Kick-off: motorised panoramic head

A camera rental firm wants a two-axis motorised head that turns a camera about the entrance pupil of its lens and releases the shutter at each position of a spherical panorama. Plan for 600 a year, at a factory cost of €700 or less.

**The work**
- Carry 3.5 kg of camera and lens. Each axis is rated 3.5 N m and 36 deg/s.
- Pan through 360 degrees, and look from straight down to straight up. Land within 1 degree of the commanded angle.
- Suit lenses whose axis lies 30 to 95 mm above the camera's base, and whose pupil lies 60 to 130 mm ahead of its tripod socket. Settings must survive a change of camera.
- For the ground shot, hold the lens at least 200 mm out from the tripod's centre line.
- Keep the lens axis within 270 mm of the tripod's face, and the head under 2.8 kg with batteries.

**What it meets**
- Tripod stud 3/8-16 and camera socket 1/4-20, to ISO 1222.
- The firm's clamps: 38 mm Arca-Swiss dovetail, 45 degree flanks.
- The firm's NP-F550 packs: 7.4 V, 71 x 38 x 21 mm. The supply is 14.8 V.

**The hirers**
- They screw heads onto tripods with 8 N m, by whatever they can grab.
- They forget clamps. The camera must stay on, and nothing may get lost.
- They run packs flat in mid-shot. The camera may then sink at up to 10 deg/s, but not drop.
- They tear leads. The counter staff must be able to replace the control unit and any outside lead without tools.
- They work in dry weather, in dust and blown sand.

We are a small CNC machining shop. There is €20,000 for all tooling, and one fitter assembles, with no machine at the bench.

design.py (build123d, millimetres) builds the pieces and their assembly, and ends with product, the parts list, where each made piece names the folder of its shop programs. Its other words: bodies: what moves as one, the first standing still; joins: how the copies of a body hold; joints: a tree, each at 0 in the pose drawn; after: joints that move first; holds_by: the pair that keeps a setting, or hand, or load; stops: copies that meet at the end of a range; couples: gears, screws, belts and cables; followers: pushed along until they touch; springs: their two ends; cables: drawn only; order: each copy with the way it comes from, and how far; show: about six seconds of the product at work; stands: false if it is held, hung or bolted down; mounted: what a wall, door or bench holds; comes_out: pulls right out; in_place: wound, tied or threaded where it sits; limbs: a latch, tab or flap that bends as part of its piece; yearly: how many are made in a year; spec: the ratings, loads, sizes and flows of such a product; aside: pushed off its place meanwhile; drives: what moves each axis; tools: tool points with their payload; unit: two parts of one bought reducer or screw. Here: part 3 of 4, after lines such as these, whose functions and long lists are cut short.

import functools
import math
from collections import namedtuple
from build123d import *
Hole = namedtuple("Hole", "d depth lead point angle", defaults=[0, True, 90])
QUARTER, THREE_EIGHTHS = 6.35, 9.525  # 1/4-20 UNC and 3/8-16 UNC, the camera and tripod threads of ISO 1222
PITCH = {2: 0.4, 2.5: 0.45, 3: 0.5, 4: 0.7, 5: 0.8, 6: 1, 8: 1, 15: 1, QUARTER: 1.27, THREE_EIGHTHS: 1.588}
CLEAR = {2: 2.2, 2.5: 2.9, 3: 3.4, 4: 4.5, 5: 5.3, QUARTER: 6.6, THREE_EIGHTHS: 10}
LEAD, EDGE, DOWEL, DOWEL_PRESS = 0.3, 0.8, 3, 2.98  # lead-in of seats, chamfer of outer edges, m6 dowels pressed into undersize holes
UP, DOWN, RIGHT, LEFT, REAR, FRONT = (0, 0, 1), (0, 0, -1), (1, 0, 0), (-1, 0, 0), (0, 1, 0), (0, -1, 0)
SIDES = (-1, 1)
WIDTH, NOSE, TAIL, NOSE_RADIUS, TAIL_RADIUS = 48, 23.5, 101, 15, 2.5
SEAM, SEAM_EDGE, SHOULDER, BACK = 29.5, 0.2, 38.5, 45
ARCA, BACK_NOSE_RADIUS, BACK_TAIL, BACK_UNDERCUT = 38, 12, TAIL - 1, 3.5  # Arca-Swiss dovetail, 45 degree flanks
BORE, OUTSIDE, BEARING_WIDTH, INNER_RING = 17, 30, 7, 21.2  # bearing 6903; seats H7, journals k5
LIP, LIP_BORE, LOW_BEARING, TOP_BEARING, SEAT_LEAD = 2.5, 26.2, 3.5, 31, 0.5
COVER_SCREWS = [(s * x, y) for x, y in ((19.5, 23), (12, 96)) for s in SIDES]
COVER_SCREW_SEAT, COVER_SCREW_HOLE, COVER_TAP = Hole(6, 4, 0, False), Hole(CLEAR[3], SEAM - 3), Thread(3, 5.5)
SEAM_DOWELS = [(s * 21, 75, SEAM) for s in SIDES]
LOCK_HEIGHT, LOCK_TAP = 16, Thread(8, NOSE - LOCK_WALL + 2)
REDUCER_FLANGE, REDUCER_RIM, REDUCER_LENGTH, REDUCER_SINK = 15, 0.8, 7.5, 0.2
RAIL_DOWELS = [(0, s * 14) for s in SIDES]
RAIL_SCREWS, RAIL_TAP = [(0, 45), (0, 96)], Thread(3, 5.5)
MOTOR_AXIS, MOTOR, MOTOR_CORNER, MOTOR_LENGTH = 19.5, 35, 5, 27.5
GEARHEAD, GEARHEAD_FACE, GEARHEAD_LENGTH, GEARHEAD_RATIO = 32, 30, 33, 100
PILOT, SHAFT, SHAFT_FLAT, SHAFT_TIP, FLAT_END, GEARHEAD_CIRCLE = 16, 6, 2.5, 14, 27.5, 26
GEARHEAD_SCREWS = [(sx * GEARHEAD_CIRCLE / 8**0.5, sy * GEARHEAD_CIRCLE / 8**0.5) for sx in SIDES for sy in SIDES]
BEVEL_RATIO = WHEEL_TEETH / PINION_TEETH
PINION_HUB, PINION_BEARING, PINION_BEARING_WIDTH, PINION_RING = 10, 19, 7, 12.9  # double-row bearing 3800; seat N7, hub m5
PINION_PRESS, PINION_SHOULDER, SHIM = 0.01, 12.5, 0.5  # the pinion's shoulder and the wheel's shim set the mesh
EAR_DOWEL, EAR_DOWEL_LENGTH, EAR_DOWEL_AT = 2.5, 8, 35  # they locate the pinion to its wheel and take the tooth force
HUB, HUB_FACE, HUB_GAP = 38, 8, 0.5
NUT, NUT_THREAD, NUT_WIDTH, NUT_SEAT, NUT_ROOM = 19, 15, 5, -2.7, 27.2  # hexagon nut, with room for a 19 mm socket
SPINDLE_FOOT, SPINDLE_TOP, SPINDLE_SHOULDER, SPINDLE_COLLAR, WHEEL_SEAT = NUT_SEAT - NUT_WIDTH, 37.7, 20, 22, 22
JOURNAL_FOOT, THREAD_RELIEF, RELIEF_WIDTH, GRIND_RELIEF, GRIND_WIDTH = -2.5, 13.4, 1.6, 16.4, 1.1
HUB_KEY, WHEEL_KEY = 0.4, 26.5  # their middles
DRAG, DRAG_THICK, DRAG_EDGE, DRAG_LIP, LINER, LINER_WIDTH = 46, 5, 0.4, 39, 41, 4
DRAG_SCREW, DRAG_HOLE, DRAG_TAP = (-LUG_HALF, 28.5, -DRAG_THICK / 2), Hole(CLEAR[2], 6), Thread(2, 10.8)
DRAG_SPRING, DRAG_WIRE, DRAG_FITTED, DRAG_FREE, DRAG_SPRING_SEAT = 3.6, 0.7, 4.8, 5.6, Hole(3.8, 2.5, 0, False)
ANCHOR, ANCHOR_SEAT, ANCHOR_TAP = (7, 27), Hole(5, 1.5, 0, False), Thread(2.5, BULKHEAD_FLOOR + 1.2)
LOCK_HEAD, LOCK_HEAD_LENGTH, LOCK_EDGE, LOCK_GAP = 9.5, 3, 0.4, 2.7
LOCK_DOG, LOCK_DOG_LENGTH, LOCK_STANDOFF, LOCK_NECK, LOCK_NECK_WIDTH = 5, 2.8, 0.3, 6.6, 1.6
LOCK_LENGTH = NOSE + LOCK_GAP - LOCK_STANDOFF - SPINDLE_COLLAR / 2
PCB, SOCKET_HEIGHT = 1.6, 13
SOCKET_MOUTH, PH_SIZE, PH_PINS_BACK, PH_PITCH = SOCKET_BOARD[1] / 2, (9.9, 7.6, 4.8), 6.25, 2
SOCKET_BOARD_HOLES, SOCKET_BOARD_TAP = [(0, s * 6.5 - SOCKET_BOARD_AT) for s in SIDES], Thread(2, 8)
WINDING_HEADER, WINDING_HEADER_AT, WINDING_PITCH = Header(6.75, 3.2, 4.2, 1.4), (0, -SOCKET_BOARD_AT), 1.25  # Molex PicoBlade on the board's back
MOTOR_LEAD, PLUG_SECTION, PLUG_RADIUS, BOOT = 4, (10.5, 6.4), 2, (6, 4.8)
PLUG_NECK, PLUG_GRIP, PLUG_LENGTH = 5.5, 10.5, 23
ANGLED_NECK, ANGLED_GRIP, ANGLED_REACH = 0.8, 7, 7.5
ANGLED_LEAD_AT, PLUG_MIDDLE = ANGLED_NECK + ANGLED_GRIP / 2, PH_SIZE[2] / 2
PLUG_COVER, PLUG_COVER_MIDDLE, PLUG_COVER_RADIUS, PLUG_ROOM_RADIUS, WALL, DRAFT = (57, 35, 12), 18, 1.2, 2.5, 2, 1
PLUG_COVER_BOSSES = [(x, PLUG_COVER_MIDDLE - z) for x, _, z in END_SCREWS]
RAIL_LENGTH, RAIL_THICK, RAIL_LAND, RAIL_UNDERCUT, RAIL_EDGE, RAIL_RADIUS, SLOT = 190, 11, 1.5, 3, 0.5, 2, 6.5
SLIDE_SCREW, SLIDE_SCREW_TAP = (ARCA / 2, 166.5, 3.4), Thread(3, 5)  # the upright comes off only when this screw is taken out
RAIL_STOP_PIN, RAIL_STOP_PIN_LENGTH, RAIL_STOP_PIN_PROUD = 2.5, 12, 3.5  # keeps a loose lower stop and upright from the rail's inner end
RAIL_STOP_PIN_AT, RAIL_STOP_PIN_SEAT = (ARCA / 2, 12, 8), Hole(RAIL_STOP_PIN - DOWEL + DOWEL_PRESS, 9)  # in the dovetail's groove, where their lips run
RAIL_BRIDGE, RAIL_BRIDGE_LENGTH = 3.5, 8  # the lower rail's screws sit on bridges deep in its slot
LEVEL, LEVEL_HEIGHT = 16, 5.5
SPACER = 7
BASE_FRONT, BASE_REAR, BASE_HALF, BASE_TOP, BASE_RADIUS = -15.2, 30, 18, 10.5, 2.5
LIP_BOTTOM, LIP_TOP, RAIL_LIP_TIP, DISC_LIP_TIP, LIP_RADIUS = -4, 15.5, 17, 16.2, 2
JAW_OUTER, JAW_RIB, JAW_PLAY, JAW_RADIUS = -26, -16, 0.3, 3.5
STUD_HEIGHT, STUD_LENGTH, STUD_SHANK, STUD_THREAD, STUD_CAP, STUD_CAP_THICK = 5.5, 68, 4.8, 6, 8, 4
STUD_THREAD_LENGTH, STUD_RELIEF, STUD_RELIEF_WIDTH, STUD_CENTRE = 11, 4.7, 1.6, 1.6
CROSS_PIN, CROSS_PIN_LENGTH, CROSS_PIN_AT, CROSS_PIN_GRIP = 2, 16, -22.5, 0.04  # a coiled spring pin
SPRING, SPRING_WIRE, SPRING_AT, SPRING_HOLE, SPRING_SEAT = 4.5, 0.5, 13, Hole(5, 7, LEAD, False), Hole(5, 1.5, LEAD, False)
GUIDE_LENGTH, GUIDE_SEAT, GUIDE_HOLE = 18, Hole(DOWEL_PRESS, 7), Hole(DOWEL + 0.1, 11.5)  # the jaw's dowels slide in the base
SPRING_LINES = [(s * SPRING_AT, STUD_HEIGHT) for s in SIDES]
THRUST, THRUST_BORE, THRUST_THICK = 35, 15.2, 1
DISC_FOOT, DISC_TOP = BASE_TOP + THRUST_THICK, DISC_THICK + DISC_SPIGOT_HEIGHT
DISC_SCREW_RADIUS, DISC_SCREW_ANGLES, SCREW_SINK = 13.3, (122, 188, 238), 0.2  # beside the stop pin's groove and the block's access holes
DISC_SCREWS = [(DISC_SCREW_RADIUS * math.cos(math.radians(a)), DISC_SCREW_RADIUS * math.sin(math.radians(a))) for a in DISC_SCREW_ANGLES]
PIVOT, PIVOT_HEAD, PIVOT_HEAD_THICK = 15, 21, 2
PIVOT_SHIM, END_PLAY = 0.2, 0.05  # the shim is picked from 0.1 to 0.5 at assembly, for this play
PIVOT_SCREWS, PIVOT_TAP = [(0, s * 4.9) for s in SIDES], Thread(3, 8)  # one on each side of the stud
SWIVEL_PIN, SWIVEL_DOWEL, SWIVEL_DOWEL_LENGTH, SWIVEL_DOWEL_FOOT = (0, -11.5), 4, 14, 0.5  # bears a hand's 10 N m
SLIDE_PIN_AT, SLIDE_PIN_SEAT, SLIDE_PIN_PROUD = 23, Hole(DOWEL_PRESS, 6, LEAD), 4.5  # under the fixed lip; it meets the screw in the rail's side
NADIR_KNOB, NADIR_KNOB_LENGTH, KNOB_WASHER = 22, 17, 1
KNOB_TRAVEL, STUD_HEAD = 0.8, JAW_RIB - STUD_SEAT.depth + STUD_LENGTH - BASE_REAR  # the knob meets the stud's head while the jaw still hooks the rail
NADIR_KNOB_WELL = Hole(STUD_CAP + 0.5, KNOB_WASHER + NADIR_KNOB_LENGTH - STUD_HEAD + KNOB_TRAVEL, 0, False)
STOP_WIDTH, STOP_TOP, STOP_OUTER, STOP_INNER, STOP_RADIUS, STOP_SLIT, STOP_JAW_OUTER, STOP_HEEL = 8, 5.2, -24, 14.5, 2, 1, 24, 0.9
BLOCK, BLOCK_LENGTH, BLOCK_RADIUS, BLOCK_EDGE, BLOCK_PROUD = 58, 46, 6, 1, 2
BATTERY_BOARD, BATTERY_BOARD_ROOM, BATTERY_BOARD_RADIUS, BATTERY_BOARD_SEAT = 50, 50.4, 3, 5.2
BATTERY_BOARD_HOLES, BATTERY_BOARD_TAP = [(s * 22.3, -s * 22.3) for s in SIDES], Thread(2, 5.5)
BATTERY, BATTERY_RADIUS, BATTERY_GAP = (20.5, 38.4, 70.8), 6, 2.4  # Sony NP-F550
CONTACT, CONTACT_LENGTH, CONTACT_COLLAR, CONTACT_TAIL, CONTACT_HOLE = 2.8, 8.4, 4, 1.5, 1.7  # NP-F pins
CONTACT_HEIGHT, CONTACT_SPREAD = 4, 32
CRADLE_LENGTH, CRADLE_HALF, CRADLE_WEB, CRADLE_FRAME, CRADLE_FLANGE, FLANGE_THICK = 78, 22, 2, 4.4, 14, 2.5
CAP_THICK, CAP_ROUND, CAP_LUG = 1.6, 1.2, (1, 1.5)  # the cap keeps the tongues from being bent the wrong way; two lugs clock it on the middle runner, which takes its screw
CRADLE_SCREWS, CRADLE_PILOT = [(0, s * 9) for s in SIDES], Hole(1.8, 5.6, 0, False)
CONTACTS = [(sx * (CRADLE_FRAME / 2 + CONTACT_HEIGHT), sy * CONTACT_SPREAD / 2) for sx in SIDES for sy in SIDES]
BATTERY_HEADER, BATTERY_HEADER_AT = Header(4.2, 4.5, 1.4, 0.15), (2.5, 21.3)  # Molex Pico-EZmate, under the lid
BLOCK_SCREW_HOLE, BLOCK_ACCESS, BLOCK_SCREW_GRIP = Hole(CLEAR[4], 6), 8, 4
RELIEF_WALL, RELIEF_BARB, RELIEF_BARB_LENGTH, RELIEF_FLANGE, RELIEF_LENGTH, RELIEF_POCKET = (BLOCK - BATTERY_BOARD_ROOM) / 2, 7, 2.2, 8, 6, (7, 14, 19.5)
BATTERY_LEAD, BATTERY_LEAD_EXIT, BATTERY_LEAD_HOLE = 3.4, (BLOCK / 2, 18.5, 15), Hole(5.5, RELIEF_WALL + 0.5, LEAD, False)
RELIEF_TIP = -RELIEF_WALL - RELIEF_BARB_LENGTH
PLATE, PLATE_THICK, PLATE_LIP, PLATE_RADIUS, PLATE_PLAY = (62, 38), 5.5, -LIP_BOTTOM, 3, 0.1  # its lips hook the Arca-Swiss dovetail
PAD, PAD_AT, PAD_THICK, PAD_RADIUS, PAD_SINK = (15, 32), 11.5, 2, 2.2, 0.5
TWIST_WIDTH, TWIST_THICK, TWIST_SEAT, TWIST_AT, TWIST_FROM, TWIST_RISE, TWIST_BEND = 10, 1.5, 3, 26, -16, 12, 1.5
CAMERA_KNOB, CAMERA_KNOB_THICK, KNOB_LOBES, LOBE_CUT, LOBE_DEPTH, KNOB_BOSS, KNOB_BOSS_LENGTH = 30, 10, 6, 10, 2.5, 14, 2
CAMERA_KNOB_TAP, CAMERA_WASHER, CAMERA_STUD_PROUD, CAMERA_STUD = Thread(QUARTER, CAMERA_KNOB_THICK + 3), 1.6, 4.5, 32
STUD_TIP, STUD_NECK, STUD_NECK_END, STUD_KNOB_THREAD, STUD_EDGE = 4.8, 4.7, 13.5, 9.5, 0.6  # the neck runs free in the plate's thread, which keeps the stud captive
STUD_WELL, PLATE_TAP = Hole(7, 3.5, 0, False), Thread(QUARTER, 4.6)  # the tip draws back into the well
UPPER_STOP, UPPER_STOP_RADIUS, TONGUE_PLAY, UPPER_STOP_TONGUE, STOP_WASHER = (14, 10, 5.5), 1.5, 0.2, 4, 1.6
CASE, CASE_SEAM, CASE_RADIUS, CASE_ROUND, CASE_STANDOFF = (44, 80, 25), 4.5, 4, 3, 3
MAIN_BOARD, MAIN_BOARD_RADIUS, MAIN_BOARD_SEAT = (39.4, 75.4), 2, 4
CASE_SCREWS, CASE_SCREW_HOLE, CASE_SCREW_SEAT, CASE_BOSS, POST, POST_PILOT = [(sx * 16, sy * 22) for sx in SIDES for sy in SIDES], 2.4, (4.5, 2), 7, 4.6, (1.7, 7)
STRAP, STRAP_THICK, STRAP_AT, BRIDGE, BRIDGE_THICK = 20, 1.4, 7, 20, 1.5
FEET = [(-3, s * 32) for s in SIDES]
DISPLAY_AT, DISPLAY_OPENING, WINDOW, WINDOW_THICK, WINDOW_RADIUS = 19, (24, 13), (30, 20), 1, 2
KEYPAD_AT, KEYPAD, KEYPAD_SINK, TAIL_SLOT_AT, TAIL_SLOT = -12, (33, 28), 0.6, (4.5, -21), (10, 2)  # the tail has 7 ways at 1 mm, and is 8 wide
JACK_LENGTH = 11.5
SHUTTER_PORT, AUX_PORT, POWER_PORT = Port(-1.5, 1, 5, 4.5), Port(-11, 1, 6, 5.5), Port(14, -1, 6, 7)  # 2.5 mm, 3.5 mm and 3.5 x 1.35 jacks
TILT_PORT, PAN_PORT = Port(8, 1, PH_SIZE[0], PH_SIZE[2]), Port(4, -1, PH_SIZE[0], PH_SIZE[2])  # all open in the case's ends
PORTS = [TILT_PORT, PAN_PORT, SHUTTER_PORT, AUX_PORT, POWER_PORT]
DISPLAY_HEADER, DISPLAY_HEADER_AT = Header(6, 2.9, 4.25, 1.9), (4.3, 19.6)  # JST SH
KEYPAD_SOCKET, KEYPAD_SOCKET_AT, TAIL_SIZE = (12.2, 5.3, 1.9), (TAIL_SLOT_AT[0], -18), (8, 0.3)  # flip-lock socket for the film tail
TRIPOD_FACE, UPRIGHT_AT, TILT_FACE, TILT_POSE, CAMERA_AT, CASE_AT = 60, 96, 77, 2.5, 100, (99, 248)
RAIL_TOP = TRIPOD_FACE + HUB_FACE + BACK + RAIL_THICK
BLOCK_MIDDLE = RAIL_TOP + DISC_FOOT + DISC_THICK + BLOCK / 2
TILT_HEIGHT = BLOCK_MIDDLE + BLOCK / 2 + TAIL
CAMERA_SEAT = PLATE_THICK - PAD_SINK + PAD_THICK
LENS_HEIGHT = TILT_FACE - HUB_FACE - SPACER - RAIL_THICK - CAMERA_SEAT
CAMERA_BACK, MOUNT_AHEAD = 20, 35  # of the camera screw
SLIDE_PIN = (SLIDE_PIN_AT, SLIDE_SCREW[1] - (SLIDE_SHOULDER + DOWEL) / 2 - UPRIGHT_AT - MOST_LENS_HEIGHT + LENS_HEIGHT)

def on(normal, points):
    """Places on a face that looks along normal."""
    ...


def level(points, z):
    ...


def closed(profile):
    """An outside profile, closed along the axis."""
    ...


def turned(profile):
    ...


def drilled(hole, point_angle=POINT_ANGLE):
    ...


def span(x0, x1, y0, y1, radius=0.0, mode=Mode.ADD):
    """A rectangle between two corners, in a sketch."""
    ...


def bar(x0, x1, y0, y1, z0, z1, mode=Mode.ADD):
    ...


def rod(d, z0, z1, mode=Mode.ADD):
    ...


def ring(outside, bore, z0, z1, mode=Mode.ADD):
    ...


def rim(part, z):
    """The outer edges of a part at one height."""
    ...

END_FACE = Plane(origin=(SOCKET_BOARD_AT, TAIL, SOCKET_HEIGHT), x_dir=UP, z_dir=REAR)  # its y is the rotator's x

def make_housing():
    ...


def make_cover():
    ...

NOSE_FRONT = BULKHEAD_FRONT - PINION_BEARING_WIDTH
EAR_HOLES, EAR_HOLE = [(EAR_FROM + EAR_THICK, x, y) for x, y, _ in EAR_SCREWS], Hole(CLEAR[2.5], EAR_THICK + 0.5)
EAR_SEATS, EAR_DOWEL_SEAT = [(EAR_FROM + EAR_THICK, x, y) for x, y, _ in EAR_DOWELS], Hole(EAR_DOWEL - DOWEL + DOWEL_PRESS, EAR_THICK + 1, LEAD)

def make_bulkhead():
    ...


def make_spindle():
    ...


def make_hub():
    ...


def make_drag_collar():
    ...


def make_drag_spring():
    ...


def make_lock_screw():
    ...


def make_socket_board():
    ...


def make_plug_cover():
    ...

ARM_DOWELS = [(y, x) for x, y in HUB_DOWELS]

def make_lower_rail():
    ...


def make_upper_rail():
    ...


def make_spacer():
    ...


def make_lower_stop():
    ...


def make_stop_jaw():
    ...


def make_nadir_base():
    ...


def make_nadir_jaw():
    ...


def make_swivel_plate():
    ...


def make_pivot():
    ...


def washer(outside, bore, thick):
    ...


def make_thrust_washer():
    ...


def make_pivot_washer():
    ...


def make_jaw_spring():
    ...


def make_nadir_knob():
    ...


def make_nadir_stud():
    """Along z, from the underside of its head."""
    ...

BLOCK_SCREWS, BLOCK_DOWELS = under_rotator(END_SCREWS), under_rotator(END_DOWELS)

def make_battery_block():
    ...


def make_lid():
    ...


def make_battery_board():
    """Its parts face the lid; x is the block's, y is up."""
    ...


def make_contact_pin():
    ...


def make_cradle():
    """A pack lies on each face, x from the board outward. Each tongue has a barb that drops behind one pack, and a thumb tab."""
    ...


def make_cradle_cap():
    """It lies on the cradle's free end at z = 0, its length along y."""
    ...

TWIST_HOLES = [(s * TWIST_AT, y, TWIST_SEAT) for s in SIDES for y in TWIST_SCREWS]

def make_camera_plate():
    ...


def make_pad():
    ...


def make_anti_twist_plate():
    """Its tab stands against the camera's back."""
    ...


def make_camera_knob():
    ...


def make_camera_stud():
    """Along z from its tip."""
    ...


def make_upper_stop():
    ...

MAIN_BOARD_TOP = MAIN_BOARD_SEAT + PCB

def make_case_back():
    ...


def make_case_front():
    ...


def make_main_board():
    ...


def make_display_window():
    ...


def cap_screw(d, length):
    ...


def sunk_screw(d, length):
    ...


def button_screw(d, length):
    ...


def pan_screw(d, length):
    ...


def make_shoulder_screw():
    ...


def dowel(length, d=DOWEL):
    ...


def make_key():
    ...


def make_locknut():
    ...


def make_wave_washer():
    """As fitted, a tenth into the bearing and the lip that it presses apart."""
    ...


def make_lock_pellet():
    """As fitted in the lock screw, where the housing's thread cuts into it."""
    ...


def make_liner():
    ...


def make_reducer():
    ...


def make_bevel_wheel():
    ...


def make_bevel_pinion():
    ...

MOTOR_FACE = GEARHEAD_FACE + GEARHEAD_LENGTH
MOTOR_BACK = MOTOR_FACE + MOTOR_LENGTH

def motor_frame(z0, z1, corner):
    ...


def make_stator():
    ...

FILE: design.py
def make_rotor():
    with BuildPart() as rotor:
        rod(19, MOTOR_FACE + 7.05, MOTOR_BACK - 8.05)
        rod(5, MOTOR_FACE - 8, MOTOR_BACK - 2.5)
        bar(2, 3, -3, 3, MOTOR_FACE - 8, MOTOR_FACE - 1, Mode.SUBTRACT)
    return rotor.part


def make_sun_gear():
    with BuildPart() as sun:
        rod(8, MOTOR_FACE - 8, MOTOR_FACE - 1)
        add(make_rotor(), mode=Mode.SUBTRACT)
    return sun.part


def make_gearhead_case():
    with BuildPart() as case:
        rod(GEARHEAD, GEARHEAD_FACE, MOTOR_FACE)
        rod(PILOT, GEARHEAD_FACE - 2, GEARHEAD_FACE)
        motor_frame(MOTOR_FACE - 4, MOTOR_FACE, MOTOR_CORNER)
        rod(27, GEARHEAD_FACE + 7, MOTOR_FACE - 0.9, Mode.SUBTRACT)
        rod(SHAFT + 0.06, GEARHEAD_FACE - 2, MOTOR_FACE, Mode.SUBTRACT)
        with on(DOWN, level(GEARHEAD_SCREWS, GEARHEAD_FACE)):
            drilled(Hole(3, 6.5, 0, False))
    return case.part


def make_planet_carrier():
    with BuildPart() as carrier:
        rod(SHAFT, SHAFT_TIP, GEARHEAD_FACE + 8)
        rod(26, GEARHEAD_FACE + 7.05, MOTOR_FACE - 0.95)
        rod(9, MOTOR_FACE - 8.5, MOTOR_FACE, Mode.SUBTRACT)
        bar(SHAFT_FLAT, SHAFT, -SHAFT, SHAFT, SHAFT_TIP, FLAT_END, Mode.SUBTRACT)
    return carrier.part


# Sockets and plugs: origin in the mouth at the board's top, the plug comes from +y.
PH_NOSE = (8.7, 5, 3.6)


def ph_nose(mode, tight=0.0):
    width, depth, high = PH_NOSE
    bar(-width / 2 - tight, width / 2 + tight, -depth, 0, (PH_SIZE[2] - high) / 2, (PH_SIZE[2] + high) / 2, mode)
    bar(-1.5, 1.5, -depth, 0, PH_SIZE[2] / 2, PH_SIZE[2], mode)  # key


def make_motor_socket():
    width, depth, high = PH_SIZE
    with BuildPart() as socket:
        bar(-width / 2, width / 2, -depth, 0, 0, high)
        ph_nose(Mode.SUBTRACT)
    return socket.part


def plug_grip(neck, length):
    """Nose, neck and the grip behind them."""
    ph_nose(Mode.ADD, 0.03)
    bar(-PH_SIZE[0] / 2, PH_SIZE[0] / 2, 0, neck, 0.1, PH_SIZE[2] - 0.1)
    with BuildSketch(Plane(origin=(0, neck, PLUG_MIDDLE), x_dir=RIGHT, z_dir=REAR)) as section:
        RectangleRounded(*PLUG_SECTION, PLUG_RADIUS)
    extrude(section.sketch, length)


def boot(length):
    add(turned(closed([(BOOT[0] / 2, 0), (BOOT[1] / 2, length)])))


def make_motor_plug():
    end = PLUG_NECK + PLUG_GRIP
    with BuildPart() as plug:
        plug_grip(PLUG_NECK, PLUG_GRIP)
        with on(REAR, [(0, end, PLUG_MIDDLE)]):
            boot(PLUG_LENGTH - end)
    return plug.part


def make_angled_plug():
    """Its lead leaves toward +x."""
    with BuildPart() as plug:
        plug_grip(ANGLED_NECK, ANGLED_GRIP)
        with on(RIGHT, [(0, ANGLED_LEAD_AT, PLUG_MIDDLE)]):
            boot(ANGLED_REACH)
    return plug.part


def header_nose(header, top, mode, tight=0.0):
    """What enters a socket that opens toward +z; its key lies toward +y."""
    x, y, floor = header.width / 2 - 0.4 + tight, header.depth / 2 - 0.4, 0.25 * header.height
    bar(-x, x, -y, y, floor, top, mode)
    bar(-header.width / 4, header.width / 4, 0, header.depth / 2, floor, top, mode)


def make_header(header):
    with BuildPart() as socket:
        Box(*header[:3], align=(Align.CENTER, Align.CENTER, Align.MIN))
        header_nose(header, header.height, Mode.SUBTRACT)
    return socket.part


def make_header_plug(header):
    with BuildPart() as plug:
        header_nose(header, header.height + header.proud, Mode.ADD, 0.03)
    return plug.part


def make_keypad_socket():
    width, depth, high = KEYPAD_SOCKET
    with BuildPart() as socket:
        bar(-width / 2, width / 2, -depth, 0, 0, high)
        bar(-TAIL_SIZE[0] / 2, TAIL_SIZE[0] / 2, -depth / 2, 0, (high - TAIL_SIZE[1]) / 2, (high + TAIL_SIZE[1]) / 2, Mode.SUBTRACT)
    return socket.part


def along_y(port):
    return Locations(Plane(origin=(0, 0, port.height / 2), x_dir=RIGHT, z_dir=REAR))


def make_jack(port, bore):
    with BuildPart() as jack:
        bar(-port.width / 2, port.width / 2, -JACK_LENGTH, 0, 0, port.height)
        with along_y(port):
            rod(bore, 1 - JACK_LENGTH, 0, Mode.SUBTRACT)
    return jack.part


SHUTTER_PLUG_LENGTH, POWER_PLUG_ELBOW, POWER_PLUG_LENGTH = 18, 9.5, 20


def make_shutter_plug():
    with BuildPart() as plug:
        with along_y(SHUTTER_PORT):
            add(turned(closed([(0.8, -10), (1.25, -9.3), (1.25, 0), (2, 0), (2, 1), (3.2, 1), (3.2, 11), (2, SHUTTER_PLUG_LENGTH)])))
    return plug.part


def make_power_plug():
    """An angled barrel plug along z, its lead toward +x."""
    with BuildPart() as plug:
        add(turned(closed([(1.75, -9), (1.75, 0), (2.5, 0), (2.5, 1), (3.8, 1), (3.8, POWER_PLUG_ELBOW + 3), (3, POWER_PLUG_ELBOW + 3.8)])))
        with on(RIGHT, [(0, 0, POWER_PLUG_ELBOW)]):
            rod(6.4, 0, 11)
            rod(4.4, 0, POWER_PLUG_LENGTH)
            for z in (12, 15, 18):
                rod(5.6, z, z + 2)
    return plug.part


def make_strain_relief():
    """Along z, from the block's side outward."""
    cord, neck, barb, flange = (d / 2 for d in (BATTERY_LEAD, BATTERY_LEAD_HOLE.d, RELIEF_BARB, RELIEF_FLANGE))
    with BuildPart() as relief:
        add(turned([(cord, RELIEF_TIP), (neck - LEAD, RELIEF_TIP), (barb, -RELIEF_WALL - 0.6), (barb, -RELIEF_WALL), (neck, -RELIEF_WALL), (neck, 0),
                    (flange, 0), (flange, 1.5), (neck + LEAD, 1.5), (cord + 0.5, RELIEF_LENGTH), (cord, RELIEF_LENGTH)]))
    return relief.part


def make_battery():
    """It lies on x = 0, its sockets in the end z = 0."""
    high, width, length = BATTERY
    with BuildPart() as pack:
        with BuildSketch() as section:
            span(0, high, -width / 2, width / 2)
            fillet(section.vertices().group_by(Axis.X)[-1], BATTERY_RADIUS)
        extrude(amount=length)
        fillet([e for e in rim(pack.part, length) if e.center().X > 0.1], 1.5)
        bar(high - 0.8, high, -2, 2, 0, length - 16, Mode.SUBTRACT)
        with on(DOWN, [(CONTACT_HEIGHT, s * CONTACT_SPREAD / 2, 0) for s in SIDES]):
            drilled(Hole(CONTACT, 7, 0, False))
    return pack.part


def make_level():
    with BuildPart() as vial:
        rod(LEVEL, 0, LEVEL_HEIGHT)
        chamfer(rim(vial.part, LEVEL_HEIGHT), LEAD)
    return vial.part


def make_display():
    with BuildPart() as display:
        bar(-13.3, 13.3, -9, 9, -1.6, 0)
        bar(-13.4, 13.4, -13.5, 13.5, -2.8, -1.6)
    return display.part


def make_keypad():
    with BuildPart() as keypad:
        with BuildSketch():
            RectangleRounded(*KEYPAD, WINDOW_RADIUS)
        extrude(amount=KEYPAD_SINK + 0.2)
        with GridLocations(10.5, 12, 3, 2):
            add(turned(closed([(4, KEYPAD_SINK), (4, KEYPAD_SINK + 0.3), (3.2, KEYPAD_SINK + 0.8)])))
    return keypad.part


def make_foot():
    with BuildPart() as foot:
        add(turned(closed([(4.2, -CASE_STANDOFF), (5, 0)])))
    return foot.part


def make_strap():
    """Drawn tight round the tilt rotator and through the controller's bridge: x as on the rotator, y from its output face."""
    side, bridge, root = WIDTH / 2, WIDTH / 2 + BRIDGE_THICK, CASE_AT[0] - TILT_FACE
    back = [(side, SHOULDER), (ARCA / 2, BACK), (-ARCA / 2, BACK), (-side, SHOULDER)]
    with BuildPart() as strap:
        with BuildSketch():
            inside = Polygon((-side, 0), (side, 0), (bridge, root - BRIDGE / 2 - 1), (bridge, root + BRIDGE / 2 + 1), *back, align=None)
            offset(amount=2 * STRAP_THICK)
            span(-WIDTH, 0, 0, 2 * BACK, mode=Mode.INTERSECT)  # its ends overlap here
            add(offset(inside, STRAP_THICK, mode=Mode.PRIVATE))
            add(inside, mode=Mode.SUBTRACT)
        extrude(amount=STRAP / 2, both=True)
    return strap.part


# ================================================================ the user's tripod and camera
def make_tripod_platform():
    with BuildPart() as platform:
        add(turned(closed([(14, -20), (16.5, -19), (16.5, -17), (15.5, -16.5), (15.5, -9), (29, -9), (30, -8), (30, -0.6), (29.4, 0)])))
        ring(55, 53.5, -0.6, 0, Mode.SUBTRACT)
        rod(THREE_EIGHTHS, 0, 9)
    return platform.part


def make_tripod_column():
    return washer(28, 25, TRIPOD_FACE - 20)


def rounded_loft(plane, rows, seams=()):
    """A body through rounded rectangles (height above plane, x0, x1, y0, y1, radius), with a seam round some of them."""
    sections = []
    for z, x0, x1, y0, y1, radius in rows:
        with BuildSketch(plane.offset(z)) as section:
            span(x0, x1, y0, y1, radius)
        sections.append(section.sketch.face())
    body = Solid.make_loft([s.outer_wire() for s in sections], ruled=True)
    for z, x0, x1, y0, y1, radius in (rows[n] for n in seams):
        with BuildSketch(plane.offset(z - SHELL_SEAM / 2)) as seam:
            span(x0 - 2, x1 + 2, y0 - 2, y1 + 2)
            span(x0 + SHELL_SEAM, x1 - SHELL_SEAM, y0 + SHELL_SEAM, y1 - SHELL_SEAM, radius, Mode.SUBTRACT)
        body -= Solid.extrude(seam.sketch.face(), plane.z_dir * SHELL_SEAM)
    return body


def dial(profile, z0, z1, count):
    """Its rim is grooved between two heights."""
    with BuildPart() as wheel:
        add(turned(closed(profile)))
        with BuildSketch(Plane.XY.offset(z0)), PolarLocations(profile[0][0], count):
            Rectangle(1, 0.8)
        extrude(amount=z1 - z0, mode=Mode.SUBTRACT)
    return wheel.part


SHELL_SEAM = 0.6
TOP_PANEL, REMOTE_SOCKET = (-8.5, 11, -46, -45, 32, 75), (2, 3, -60)


def remote_nose(z0, z1, mode):
    rod(7, z0, z1, mode)
    bar(-1, 1, 0, 5, z0, z1, mode)  # key


def make_camera():
    """In portrait position: origin on the lens axis above the tripod socket, x to its back, its base toward +y, the grip up."""
    base, upward, side = LENS_HEIGHT, Plane.XZ, REMOTE_SOCKET[2]
    body = [(-base, -21, CAMERA_BACK - 0.1, -54, 85, 14), (4 - base, -24, CAMERA_BACK, -58, 87.5, 14), (14 - base, -25, CAMERA_BACK, side, 88, 12), (26, -25, CAMERA_BACK, side, 88, 10),
            (34, -24, 19.5, -59.5, 87.5, 10), (41, -21, 19, -58, 85.5, 10), (44.5, -18, 17, -55, 82, 9), (46, -14, 14, -50, 79, 7)]
    grip = [(0.5 - base, -42, 0, 58, 86, 13), (3 - base, -44, 2, 56, 87.5, 15), (-10, -46.5, 2, 55, 88, 16), (6, -46, 2, 55, 89, 16), (14, -48, 2, 55, 89.5, 16),
            (24, -47, 2, 54, 89, 16), (33, -41, 2, 54, 87, 15), (39, -33, 2, 55, 84, 13), (42, -26, 0, 57, 80, 10)]
    prism_rows = [(20, -33, 19, -36, 36, 10), (38, -37.5, 20, -29, 29, 7), (43, -39, 21, -25, 25, 6), (55, -36, 21.5, -20, 20, 5), (61, -27, 20, -17.5, 17.5, 5),
                  (66, -17, 16, -15, 15, 4), (67.5, -12, 11, -13, 13, 3)]
    mode_dial, main_dial = dial([(11.5, 0), (11.5, 15), (10.5, 17), (4.5, 17), (4.5, 18)], 9, 17, 36), dial([(9.5, -1.6), (9.5, 1.6)], -1.6, 1.6, 30)
    with BuildPart() as camera:
        for rows, seams in ((body, (1, 3)), (grip, (1, 5)), (prism_rows, ())):  # the leather lies between the seams
            add(rounded_loft(upward, rows, seams))
        add(rounded_loft(Plane.YZ, [(-MOUNT_AHEAD, -36, 35, -35, 35, 20), (-31, -38, 38, -38, 38, 20), (-24, -40, 42, -43, 43, 22)]))  # mount
        add(rounded_loft(Plane.YZ, [(15, -61, -36, -21, 21, 7), (23, -62, -35, -22, 22, 10), (26, -60, -37, -20, 20, 9)]))  # eyecup
        bar(-11.5, 9.5, -71.4, -66, -12, 12)  # hot shoe
        bar(-9, 9.5, -71.4, -68.5, -6.3, 6.3, Mode.SUBTRACT)
        for d, places in ((4, [(0, 0)]), (1.8, [(x, s * 2) for x in (4, 7) for s in SIDES])):  # its contacts
            with on(FRONT, [(x, -68.5, z) for x, z in places]):
                rod(d, 0, 0.5)
        bar(*TOP_PANEL, Mode.SUBTRACT)
        bar(-25, -24.6, -24, -17.5, -50, -41, Mode.SUBTRACT)  # seat of the badge
        with on(FRONT, [(-6, -38, -41.5)]):  # mode dial
            add(mode_dial)
        with on(FRONT, [(-15, -42, z) for z in (38.5, 50, 61.5, 73)]):
            add(turned(closed([(2.3, 0), (2.3, 4.4), (1.5, 5.2)])))
        with on((-0.75, -0.66, 0), [(-37, -28, 68)]):  # release
            add(turned(closed([(5.3, 0), (5.3, 5), (4.3, 5.8)])))
        with on(RIGHT, [(-28, -34, 68)]):  # main dial
            add(main_dial)
        with on(LEFT, [(-24, 2, -40)]):  # lens release
            add(turned(closed([(10, 0), (8, 8), (6, 8), (6, 10)])))
        with on(LEFT, [(-25, y, 47) for y in (-11, -19)]):
            drilled(Hole(5, 1, 0, False))
        with on(LEFT, [(-MOUNT_AHEAD, -28.5, s * 24) for s in SIDES]):
            drilled(Hole(3.5, 0.8, 0, False))
            rod(2.8, -0.8, -0.2)  # screw heads
        for z0, z1, y in ((-64.5, -56, -30), (83, 88, -39)):  # strap eyes
            bar(-5, -3, y - 6.5, y + 6.5, z0, z1)
        bar(-5, -3, -34.8, -25.2, -62.8, side, Mode.SUBTRACT)
        with BuildSketch(Plane.YZ.offset(-19)):  # the open flap of its sockets, on a tether
            Polygon((32, -67.5), (32, -64.3), (-23, -59.7), (-23, -63), align=None)
        extrude(amount=13, dir=RIGHT)
        with BuildSketch(Plane.YZ.offset(-19)):
            Polygon((17, -64), (19.5, -64), (35.5, -51), (33, -51), align=None)
        extrude(amount=3, dir=RIGHT)
        bar(-17, -6, -23, -18, -62, -55)
        with on(REAR, [(0, base, 0)]):
            drilled(Hole(QUARTER, 6, 0, False))
        with Locations(REMOTE_SOCKET):
            remote_nose(0, 5, Mode.SUBTRACT)
        with on(LEFT, [(-MOUNT_AHEAD, 0, 0)]):
            add(turned(closed([(27, -8), (27, 0), (34, 0), (37, 6)])), mode=Mode.SUBTRACT)
    return camera.part


def make_top_panel():
    with BuildPart() as panel:
        bar(*TOP_PANEL)
    return panel.part


def make_lens():
    """Along z from its mount."""
    outside = [(27, -6), (27, 0), (33, 0), (35, 3), (36, 10), (36, 19), (36.3, 19), (36.3, 37), (37.3, 37), (37.5, 62), (38.6, 63), (38.6, 82), (40, 83), (40.5, 88),
               (41.75, 89), (41.75, 92), (40.6, 92), (40.6, 94.5), (41.5, 94.5), (41.5, 96.8), (38.5, 96.8), (38.5, 92.5), (33.5, 92.5)]
    outside += [(33.5 - 1.1 * (n + k), 92.5 - 0.6 * (n + 1)) for n in range(5) for k in (0, 1)] + [(26.5, 84)]  # the stepped baffle round the glass
    with BuildPart() as lens:
        add(turned(closed(outside)))
        for radius, z0, z1, count, width in ((38.6, 64, 81, 90, 1.4), (36.3, 20, 36, 40, 3.4)):  # focus and zoom rings
            with BuildSketch(Plane.XY.offset(z0)), PolarLocations(radius, count):
                Rectangle(1.8, width)
            extrude(amount=z1 - z0)
        bar(-13, 17, 35.3, 40, 45, 55, Mode.SUBTRACT)  # distance window
        with Locations(Rot(0, 0, 40)):  # focus switch on its panel
            bar(35, 38.2, -8, 8, 41, 55)
            bar(38.2, 39.4, -2.5, 2.5, 47, 50)
        with Locations(Rot(0, 0, 33) * Pos(35.6, 0, 14.5)):  # index of the mount
            Sphere(1.6)
    return lens.part


def make_lens_glass():
    with BuildPart() as glass:
        with BuildSketch(Plane.XZ):
            with BuildLine():
                Polyline((0, 5), (0, 0), (26.5, 0))
                RadiusArc((26.5, 0), (0, 5), -73)
            make_face()
        revolve(axis=Axis.Z)
    return glass.part


def make_remote_plug():
    """Canon N3, angled: its pin along z, its lead toward +y."""
    with BuildPart() as plug:
        remote_nose(-5, 4.5, Mode.ADD)
        with BuildSketch(Plane.XY.offset(-13)):
            span(-5.5, 5.5, -6, 12, 3)
        extrude(amount=9)
        with on(REAR, [(0, 12, -8.5)]):
            rod(5, 0, 17)
            for z in (1, 5, 9, 13):
                rod(7.5 - z / 8, z, z + 2.6)
    return plug.part


# ================================================================ places
def facing(origin, normal):
    return Plane(origin=origin, z_dir=normal).location


PAN = Location((0, 0, TRIPOD_FACE + HUB_FACE))
TILT = Plane(origin=(0, TILT_FACE, TILT_HEIGHT), x_dir=RIGHT, z_dir=REAR).location
ROTATORS, TURNS = (PAN, TILT), (0, -TILT_POSE)
SPINDLES = [r * Rot(0, 0, turn) for r, turn in zip(ROTATORS, TURNS)]
DRIVES = [r * Plane(origin=(0, 0, MOTOR_AXIS), x_dir=UP, z_dir=REAR).location for r in ROTATORS]
PINIONS = [d * Rot(0, 0, -BEVEL_RATIO * turn) for d, turn in zip(DRIVES, TURNS)]
SOCKET_BOARDS = [r * END_FACE.offset(-PCB).location for r in ROTATORS]
LOWER_RAIL = PAN * Pos(0, 0, BACK)
ADAPTER = Location((0, UPRIGHT_AT, RAIL_TOP))
LOWER_STOP = ADAPTER * Pos(0, -BASE_HALF - STOP_WIDTH / 2, 0)
SWIVEL = ADAPTER * Pos(0, 0, DISC_FOOT)
KNOB_LINE = ADAPTER * Plane(origin=(BASE_REAR, 0, STUD_HEIGHT), x_dir=UP, z_dir=RIGHT).location
PACKS = Plane(origin=(0, TILT_FACE - BLOCK_PROUD, BLOCK_MIDDLE), x_dir=RIGHT, z_dir=REAR).location
PACK_BOARD = PACKS * Location((0, 0, BATTERY_BOARD_SEAT), (180, 0, 0))
ARM = SPINDLES[1] * Plane(origin=(0, 0, -HUB_FACE - SPACER), x_dir=REAR, z_dir=DOWN).location
MOUNT = ARM * Pos(0, CAMERA_AT, RAIL_THICK)
STOP_AT = ARM * Pos(0, CAMERA_AT - PLATE[1] / 2 - UPPER_STOP[1] / 2, 0)
CAMERA_KNOB_LINE = ARM * Location((0, CAMERA_AT, 0), (180, 0, 0))
CAMERA = Location((0, 0, TILT_HEIGHT), (0, -TILT_POSE, 0)) * Pos(CAMERA_AT, 0, 0)
LENS = CAMERA * Plane(origin=(-MOUNT_AHEAD, 0, 0), x_dir=DOWN, z_dir=LEFT).location
CONTROLLER = Plane(origin=(WIDTH / 2 + CASE_STANDOFF, *CASE_AT), x_dir=REAR, z_dir=RIGHT).location
PORT = {p: CONTROLLER * Location((p.x, p.end * p.mouth, MAIN_BOARD_TOP), 90 - 90 * p.end) for p in PORTS}
ROTATOR_PORTS = [b * Pos(0, SOCKET_MOUTH, PCB) for b in SOCKET_BOARDS]
WINDING_PORTS = [b * Location((*WINDING_HEADER_AT, 0), (180, 0, 0)) for b in SOCKET_BOARDS]
BATTERY_PORT = PACK_BOARD * Location((BATTERY_HEADER_AT[0], -BATTERY_HEADER_AT[1], PCB), -90)
DISPLAY_PORT, KEYPAD_PORT = (CONTROLLER * Pos(*place, MAIN_BOARD_TOP) for place in (DISPLAY_HEADER_AT, KEYPAD_SOCKET_AT))
DRAG_LINES = [r * facing(DRAG_SCREW, LEFT) * Pos(0, 0, -DRAG_SPRING_SEAT.depth) for r in ROTATORS]
LOCK_LINES = [r * facing((0, -NOSE - LOCK_GAP, LOCK_HEIGHT), FRONT) for r in ROTATORS]
CRADLE = PACKS * Plane(origin=(0, 0, BATTERY_BOARD_SEAT), x_dir=UP, z_dir=LEFT).location
CRADLE_END = PACKS * Pos(0, 0, BATTERY_BOARD_SEAT + CRADLE_LENGTH)
POWER_PLUG = PORT[POWER_PORT] * Plane(origin=(0, 0, POWER_PORT.height / 2), x_dir=UP, z_dir=REAR).location
REMOTE_PLUG = CAMERA * Pos(REMOTE_SOCKET)
RELIEF = PACKS * facing(BATTERY_LEAD_EXIT, RIGHT)
PLUG_COVER_AT = PAN * Plane(origin=(0, TAIL, PLUG_COVER_MIDDLE), x_dir=RIGHT, z_dir=REAR).location

if __name__ == "__main__":
    inner_ring, outer_ring = washer(INNER_RING, BORE, BEARING_WIDTH), washer(OUTSIDE, INNER_RING + 0.1, BEARING_WIDTH)
    stator, rotor, sun, gearhead, carrier = make_stator(), make_rotor(), make_sun_gear(), make_gearhead_case(), make_planet_carrier()
    wheel, pinion, locknut, wave_washer, liner, reducer = make_bevel_wheel(), make_bevel_pinion(), make_locknut(), make_wave_washer(), make_liner(), make_reducer()
    key, shim, drag_spring, pellet = make_key(), washer(INNER_RING - 0.2, BORE, SHIM), make_drag_spring(), make_lock_pellet()
    pinion_inner, pinion_outer = washer(PINION_RING, PINION_HUB, PINION_BEARING_WIDTH), washer(PINION_BEARING, PINION_RING + 0.1, PINION_BEARING_WIDTH)
    winding_socket, winding_plug = make_header(WINDING_HEADER), make_header_plug(WINDING_HEADER)
    socket_board, motor_socket, motor_plug, angled_plug = make_socket_board(), make_motor_socket(), make_motor_plug(), make_angled_plug()
    spring, battery, contact, pad, anti_twist, foot = make_jaw_spring(), make_battery(), make_contact_pin(), make_pad(), make_anti_twist_plate(), make_foot()
    assembly = Compound(children=[
        Pos(0, 0, TRIPOD_FACE) * make_tripod_platform(),  # Tripod platform-1
        Pos(0, 0, 0) * make_tripod_column(),  # Tripod column-1
        *[r * make_housing() for r in ROTATORS],  # Housing
        *[r * make_cover() for r in ROTATORS],  # Cover
        *[r * facing(p, DOWN) * cap_screw(3, 30) for r in ROTATORS for p in level(COVER_SCREWS, COVER_SCREW_SEAT.depth)],  # Cover screw
        *[r * Pos(p) * Pos(0, 0, -4) * dowel(8) for r in ROTATORS for p in SEAM_DOWELS],  # Cover dowel
        *[r * Pos(0, 0, BACK - REDUCER_SINK) * reducer for r in ROTATORS],  # Thread reducer
        *[r * Pos(0, 0, LIP) * wave_washer for r in ROTATORS],  # Wave washer
        *[r * Pos(0, 0, z) * outer_ring for r in ROTATORS for z in (LOW_BEARING, TOP_BEARING)],  # Bearing outer ring
        *[s * Pos(0, 0, z) * inner_ring for s in SPINDLES for z in (LOW_BEARING, TOP_BEARING)],  # Bearing inner ring
        *[s * make_spindle() for s in SPINDLES],  # Spindle
        *[s * Pos(0, 0, MOTOR_AXIS) * wheel for s in SPINDLES],  # Bevel wheel
        *[s * Pos(0, 0, WHEEL_KEY) * key for s in SPINDLES],  # Wheel key
        *[s * Pos(0, 0, TOP_BEARING - SHIM) * shim for s in SPINDLES],  # Shim
        *[s * make_hub() for s in SPINDLES],  # Output hub
        *[s * Pos(0, 0, HUB_KEY) * key for s in SPINDLES],  # Hub key
        *[s * Pos(0, 0, SPINDLE_FOOT) * locknut for s in SPINDLES],  # Locknut
        *[d * make_bulkhead() for d in DRIVES],  # Bulkhead
        *[d * facing(p, RIGHT) * cap_screw(2.5, 10) for d in DRIVES for p in EAR_HOLES],  # Bulkhead screw
        *[d * facing(p, RIGHT) * Pos(0, 0, -EAR_DOWEL_LENGTH) * dowel(EAR_DOWEL_LENGTH, EAR_DOWEL) for d in DRIVES for p in EAR_SEATS],  # Bulkhead dowel
        *[d * facing(p, DOWN) * button_screw(3, 16) for d in DRIVES for p in level(GEARHEAD_SCREWS, NOSE_FRONT)],  # Gearhead screw
        *[d * stator for d in DRIVES],  # Motor stator
        *[p * rotor for p in PINIONS],  # Motor rotor
        *[p * sun for p in PINIONS],  # Sun gear
        *[d * gearhead for d in DRIVES],  # Gearhead case
        *[p * carrier for p in PINIONS],  # Planet carrier
        *[p * pinion for p in PINIONS],  # Bevel pinion
        *[d * Pos(0, 0, NOSE_FRONT) * pinion_outer for d in DRIVES],  # Pinion bearing outer ring
        *[p * Pos(0, 0, NOSE_FRONT) * pinion_inner for p in PINIONS],  # Pinion bearing inner ring
        *[r * make_drag_collar() for r in ROTATORS],  # Drag collar
        *[r * liner for r in ROTATORS],  # Collar liner
        *[line * drag_spring for line in DRAG_LINES],  # Drag spring
        *[line * Pos(0, 0, DRAG_FITTED) * cap_screw(2, 12) for line in DRAG_LINES],  # Drag screw
        *[r * facing((*ANCHOR, ANCHOR_SEAT.depth - DRAG_THICK), DOWN) * button_screw(2.5, 8) for r in ROTATORS],  # Anchor screw
        *[line * make_lock_screw() for line in LOCK_LINES],  # Lock screw
        *[line * pellet for line in LOCK_LINES],  # Lock pellet
        *[b * socket_board for b in SOCKET_BOARDS],  # Socket board
        *[b * Pos(x, y, PCB) * pan_screw(2, 6) for b in SOCKET_BOARDS for x, y in SOCKET_BOARD_HOLES],  # Socket board screw
        *[p * motor_socket for p in (*ROTATOR_PORTS, PORT[PAN_PORT], PORT[TILT_PORT])],  # Motor socket
        *[p * motor_plug for p in ROTATOR_PORTS],  # Motor plug
        *[PORT[p] * angled_plug for p in (PAN_PORT, TILT_PORT)],  # Angled motor plug
        *[p * winding_socket for p in WINDING_PORTS],  # Winding socket
        *[p * winding_plug for p in WINDING_PORTS],  # Winding plug
        PLUG_COVER_AT * make_plug_cover(),  # Plug cover-1

        *[PLUG_COVER_AT * Pos(x, y, 2.5) * cap_screw(4, 10) for x, y in PLUG_COVER_BOSSES],  # Plug cover screw
        LOWER_RAIL * make_lower_rail(),  # Lower rail-1
        *[LOWER_RAIL * Pos(x, y, -4) * dowel(8) for x, y in RAIL_DOWELS],  # Rail dowel
        *[LOWER_RAIL * Pos(x, y, RAIL_BRIDGE) * cap_screw(3, 8) for x, y in RAIL_SCREWS],  # Rail screw
        LOWER_RAIL * Pos(0, 0, RAIL_THICK - LEVEL_HEIGHT) * make_level(),  # Spirit level-1
        LOWER_RAIL * facing(SLIDE_SCREW, RIGHT) * make_shoulder_screw(),  # Slide stop screw-1
        LOWER_RAIL * facing(RAIL_STOP_PIN_AT, RIGHT) * Pos(0, 0, RAIL_STOP_PIN_PROUD - RAIL_STOP_PIN_LENGTH) * dowel(RAIL_STOP_PIN_LENGTH, RAIL_STOP_PIN),  # Rail stop pin-1
        LOWER_STOP * make_lower_stop(),  # Lower stop-1
        LOWER_STOP * make_stop_jaw(),  # Stop jaw-1
        LOWER_STOP * facing((STOP_JAW_OUTER, 0, STOP_TOP / 2), RIGHT) * cap_screw(2.5, 16),  # Lower stop screw-1
        ADAPTER * make_nadir_base(),  # Nadir base-1
        ADAPTER * make_nadir_jaw(),  # Nadir jaw-1
        *[ADAPTER * facing((JAW_RIB - SPRING_SEAT.depth, y, z), RIGHT) * spring for y, z in SPRING_LINES],  # Jaw spring
        *[ADAPTER * facing((JAW_RIB - GUIDE_SEAT.depth + 0.5, y, z), RIGHT) * dowel(GUIDE_LENGTH) for y, z in SPRING_LINES],  # Jaw dowel
        ADAPTER * make_pivot(),  # Pivot-1
        *[ADAPTER * facing(p, DOWN) * sunk_screw(3, 16) for p in level(PIVOT_SCREWS, SCREW_SINK)],  # Pivot screw
        SWIVEL * Pos(0, 0, DISC_TOP) * make_pivot_washer(),  # Pivot washer-1
        SWIVEL * Pos(0, 0, DISC_TOP + THRUST_THICK) * washer(PIVOT_HEAD, PIVOT, PIVOT_SHIM),  # Swivel shim-1
        ADAPTER * Pos(0, 0, BASE_TOP) * make_thrust_washer(),  # Thrust washer-1
        ADAPTER * Pos(*SWIVEL_PIN, SWIVEL_DOWEL_FOOT) * dowel(SWIVEL_DOWEL_LENGTH, SWIVEL_DOWEL),  # Swivel stop pin-1
        ADAPTER * Pos(*SLIDE_PIN, LIP_BOTTOM - SLIDE_PIN_PROUD) * dowel(10),  # Slide stop pin-1
        KNOB_LINE * washer(10, CLEAR[5], KNOB_WASHER),  # Knob washer-1
        KNOB_LINE * Pos(0, 0, KNOB_WASHER) * make_nadir_knob(),  # Nadir knob-1
        KNOB_LINE * Pos(0, 0, STUD_HEAD) * make_nadir_stud(),  # Nadir stud-1
        ADAPTER * Pos(CROSS_PIN_AT, 0, STUD_HEIGHT - CROSS_PIN_LENGTH / 2) * dowel(CROSS_PIN_LENGTH, CROSS_PIN + CROSS_PIN_GRIP),  # Cross pin-1
        SWIVEL * make_swivel_plate(),  # Swivel plate-1
        *[SWIVEL * facing(p, DOWN) * sunk_screw(3, 12) for p in level(DISC_SCREWS, SCREW_SINK)],  # Swivel plate screw
        PACKS * make_battery_block(),  # Battery block-1
        PACKS * make_lid(),  # Lid-1
        *[PACKS * facing((x, y + BLOCK_SCREW_GRIP, z), REAR) * button_screw(4, 12) for x, y, z in BLOCK_SCREWS],  # Block screw
        *[PACKS * facing((x, y - 4, z), REAR) * dowel(8) for x, y, z in BLOCK_DOWELS],  # Block dowel
        PACK_BOARD * make_battery_board(),  # Battery board-1
        *[PACK_BOARD * Pos(x, -y, PCB) * pan_screw(2, 6) for x, y in BATTERY_BOARD_HOLES],  # Battery board screw
        *[PACKS * Pos(x, y, BATTERY_BOARD_SEAT) * contact for x, y in CONTACTS],  # Contact pin
        CRADLE * make_cradle(),  # Cradle-1
        *[PACK_BOARD * Pos(x, y, PCB) * pan_screw(2.2, 6.5) for x, y in CRADLE_SCREWS],  # Cradle screw
        CRADLE_END * make_cradle_cap(),  # Cradle cap-1
        CRADLE_END * Pos(0, 0, CAP_THICK) * pan_screw(2.2, 6.5),  # Cradle cap screw-1
        BATTERY_PORT * make_header(BATTERY_HEADER),  # Battery socket-1
        BATTERY_PORT * make_header_plug(BATTERY_HEADER),  # Battery plug-1
        *[PACKS * Rot(0, 0, turn) * Pos(CRADLE_FRAME / 2, 0, BATTERY_BOARD_SEAT + BATTERY_GAP) * battery for turn in (0, 180)],  # Battery
        RELIEF * make_strain_relief(),  # Strain relief-1
        ARM * Pos(0, 0, -SPACER) * make_spacer(),  # Rail spacer-1
        *[ARM * Pos(x, y, -SPACER - 3.5) * dowel(14) for x, y in ARM_DOWELS],  # Arm dowel
        ARM * make_upper_rail(),  # Upper rail-1
        ARM * Pos(0, 0, RAIL_THICK - 0.2) * sunk_screw(THREE_EIGHTHS, 28.6),  # Arm screw-1
        STOP_AT * Pos(0, 0, RAIL_THICK) * make_upper_stop(),  # Upper stop-1
        STOP_AT * Pos(0, 0, -STOP_WASHER) * washer(12, 4.3, STOP_WASHER),  # Upper stop washer-1
        STOP_AT * facing((0, 0, -STOP_WASHER), DOWN) * cap_screw(4, 16),  # Upper stop screw-1
        MOUNT * make_camera_plate(),  # Camera plate-1
        *[MOUNT * Pos(s * PAD_AT, 0, PLATE_THICK - PAD_SINK) * pad for s in SIDES],  # Pad
        *[MOUNT * Pos(s * TWIST_AT, 0, TWIST_SEAT) * anti_twist for s in SIDES],  # Anti-twist plate
        *[MOUNT * Pos(x, y, z + TWIST_THICK) * button_screw(3, 6) for x, y, z in TWIST_HOLES],  # Anti-twist screw
        CAMERA_KNOB_LINE * washer(12, 6.4, CAMERA_WASHER),  # Camera washer-1
        CAMERA_KNOB_LINE * Pos(0, 0, CAMERA_WASHER) * make_camera_knob(),  # Camera knob-1
        CAMERA_KNOB_LINE * Pos(0, 0, -CAMERA_STUD_PROUD - CAMERA_SEAT - RAIL_THICK) * make_camera_stud(),  # Camera stud-1
        CAMERA * make_camera(),  # Camera-1
        CAMERA * make_top_panel(),  # Camera panel-1
        LENS * make_lens(),  # Lens-1
        LENS * Pos(0, 0, 84) * make_lens_glass(),  # Front element-1
        REMOTE_PLUG * make_remote_plug(),  # Remote plug-1
        CONTROLLER * make_case_back(),  # Controller back-1
        CONTROLLER * make_case_front(),  # Controller front-1
        CONTROLLER * Pos(0, 0, MAIN_BOARD_SEAT) * make_main_board(),  # Main board-1
        *[CONTROLLER * facing(p, DOWN) * pan_screw(2.2, 9.5) for p in level(CASE_SCREWS, CASE_SCREW_SEAT[1])],  # Controller screw
        CONTROLLER * Pos(0, DISPLAY_AT, CASE[2] - WALL) * make_display(),  # Display-1
        CONTROLLER * Pos(0, DISPLAY_AT, CASE[2] - WINDOW_THICK) * make_display_window(),  # Display window-1
        CONTROLLER * Pos(0, KEYPAD_AT, CASE[2] - KEYPAD_SINK) * make_keypad(),  # Keypad-1
        KEYPAD_PORT * make_keypad_socket(),  # Keypad socket-1
        DISPLAY_PORT * make_header(DISPLAY_HEADER),  # Display socket-1
        DISPLAY_PORT * make_header_plug(DISPLAY_HEADER),  # Display plug-1
        *[CONTROLLER * Pos(x, y, 0) * foot for x, y in FEET],  # Controller foot
        PORT[SHUTTER_PORT] * make_jack(SHUTTER_PORT, 2.5),  # Shutter jack-1
        PORT[AUX_PORT] * make_jack(AUX_PORT, 3.5),  # Auxiliary jack-1
        PORT[POWER_PORT] * make_jack(POWER_PORT, 3.5),  # Power jack-1
        PORT[SHUTTER_PORT] * make_shutter_plug(),  # Shutter plug-1
        POWER_PLUG * make_power_plug(),  # Power plug-1
        Pos(0, TILT_FACE, CASE_AT[1] + STRAP_AT) * make_strap(),  # Strap-1
    ])


# ================================================================ the product
def at(place, x=0.0, y=0.0, z=0.0):
    return [round(v, 3) for v in (place * Pos(x, y, z)).position]


def way(place, direction):
    return [round(v, 5) for v in (place * Pos(direction)).position - place.position]


def copies(name, count, k=0):
    """The k-th lot of count copies of a piece."""
    return [f"{name}-{k * count + n + 1}" for n in range(count)]


def one(*names):
    return [f"{name}-1" for name in names]


def made(material, finish, **more):
    return {"material": material, "finish": finish, **more}


def bought(name, finish, material, grams, **more):
    return {"bought": name, "finish": finish, "material": material, "grams": grams, **more}


def thread(male, d, start, end):
    return {"male": male, "d": d, "pitch": PITCH[d], "from": list(start), "to": list(end)}


def inside(tap, points, normal):
    return [thread(False, tap.d, p, [a - tap.depth * n for a, n in zip(p, normal)]) for p in points]


def put(names, direction, travel):
    return {"put": [names] if isinstance(names, str) else names, "from": list(direction), "travel": travel}


def cable(d, finish, start, middle, end):
    """start, end: (body, point, direction); middle: (body, point), passed smoothly."""
    points = [Vector(s[1]) for s in (start, *middle, end)]
    slope = lambda a, b, c: ((b - a).normalized() * (c - b).length + (c - b).normalized() * (b - a).length).normalized()
    between = [[body, [round(v, 2) for v in p], [round(v, 4) for v in slope(*points[n:n + 3])]] for n, (body, p) in enumerate(middle)]
    return {"d": d, "finish": finish, "through": [[start[0], list(start[1]), list(start[2])], *between, [end[0], list(end[1]), list(end[2])]]}


ALUMINIUM, STAINLESS, BLACK, PLASTIC, RUBBER = "aluminium 6061-T6", "stainless steel 303", "#151517 anodised", "#1c1c1e plastic", "black rubber"
GEARMOTOR = "stepper motor NEMA 14, 1.8 deg, 1.5 A, 1.6 ohm, 2.2 mH, 0.14 N m, detent 0.01 N m, with planetary gearbox 32 mm 100:1"
PINION_BALLS = "double-row angular contact ball bearing 3800, 10 x 19 x 7"
TRIPOD = "tripod centre column 28 mm, with its 60 mm platform and 3/8-16 stud"
CAMERA_KIT = "reflex camera Canon EOS 5D Mark III with its EF 17-40 mm lens"
MADE = {
    "Housing": made(ALUMINIUM, BLACK, threads=inside(LOCK_TAP, [(0, -NOSE, LOCK_HEIGHT)], FRONT)),
    "Cover": made(ALUMINIUM, BLACK),
    "Bulkhead": made(ALUMINIUM, "aluminium"),
    "Spindle": made(STAINLESS, "stainless steel", threads=[thread(True, NUT_THREAD, (0, 0, SPINDLE_FOOT), (0, 0, JOURNAL_FOOT - RELIEF_WIDTH))]),
    "Output hub": made(ALUMINIUM, BLACK),
    "Drag collar": made(ALUMINIUM, BLACK),
    "Lock screw": made(STAINLESS, "stainless steel", threads=[thread(True, LOCK_TAP.d, (0, 0, LOCK_DOG_LENGTH - LOCK_LENGTH), (0, 0, -LOCK_NECK_WIDTH))]),
    "Socket board": made("FR4", "green"),
    "Plug cover": made("ABS", "#2c2c2e plastic"),
    "Lower rail": made(ALUMINIUM, BLACK),
    "Lower stop": made(ALUMINIUM, BLACK),
    "Stop jaw": made(ALUMINIUM, BLACK),
    "Nadir base": made(ALUMINIUM, BLACK),
    "Nadir jaw": made(ALUMINIUM, BLACK),
    "Jaw spring": made("stainless steel 304", "stainless steel"),
    "Pivot": made(STAINLESS, "stainless steel"),
    "Thrust washer": made("acetal (POM)", "black plastic"),
    "Nadir knob": made(ALUMINIUM, BLACK, threads=[thread(False, STUD_THREAD, (0, 0, 0), (0, 0, NADIR_KNOB_LENGTH - NADIR_KNOB_WELL.depth))]),
    "Swivel plate": made(ALUMINIUM, BLACK),
    "Battery block": made(ALUMINIUM, BLACK),
    "Lid": made(ALUMINIUM, BLACK),
    "Battery board": made("FR4", "green"),
    "Contact pin": made("brass C360", "gold"),
    "Cradle": made("ABS", PLASTIC),
    "Rail spacer": made(ALUMINIUM, BLACK),
    "Upper rail": made(ALUMINIUM, BLACK),
    "Upper stop": made(ALUMINIUM, BLACK),
    "Camera plate": made(ALUMINIUM, BLACK, threads=[thread(False, QUARTER, (0, 0, 0), (0, 0, PLATE_THICK - STUD_WELL.depth))]),
    "Pad": made("rubber EPDM", RUBBER),
    "Anti-twist plate": made("stainless steel 304", "blackened steel"),
    "Camera knob": made(ALUMINIUM, BLACK, threads=[thread(False, QUARTER, (0, 0, 0), (0, 0, CAMERA_KNOB_THICK))]),
    "Controller back": made("ABS", "#38383b plastic"),
    "Controller front": made("ABS", "#38383b plastic"),
    "Main board": made("FR4", "green"),
    "Display window": made("acrylic", "clear"),
    "Drag spring": made("stainless steel 304", "stainless steel"),
    "Pivot washer": made("acetal (POM)", "black plastic"),
    "Cradle cap": made("ABS", PLASTIC),
    "Camera stud": made(STAINLESS, "stainless steel", threads=[
        thread(True, QUARTER, (0, 0, 0), (0, 0, STUD_TIP)), thread(True, QUARTER, (0, 0, CAMERA_STUD), (0, 0, CAMERA_STUD - STUD_KNOB_THREAD))]),
    "Nadir stud": made(STAINLESS, "stainless steel", threads=[thread(True, STUD_THREAD, (0, 0, -STUD_THREAD_LENGTH), (0, 0, -STUD_RELIEF_WIDTH))]),
}
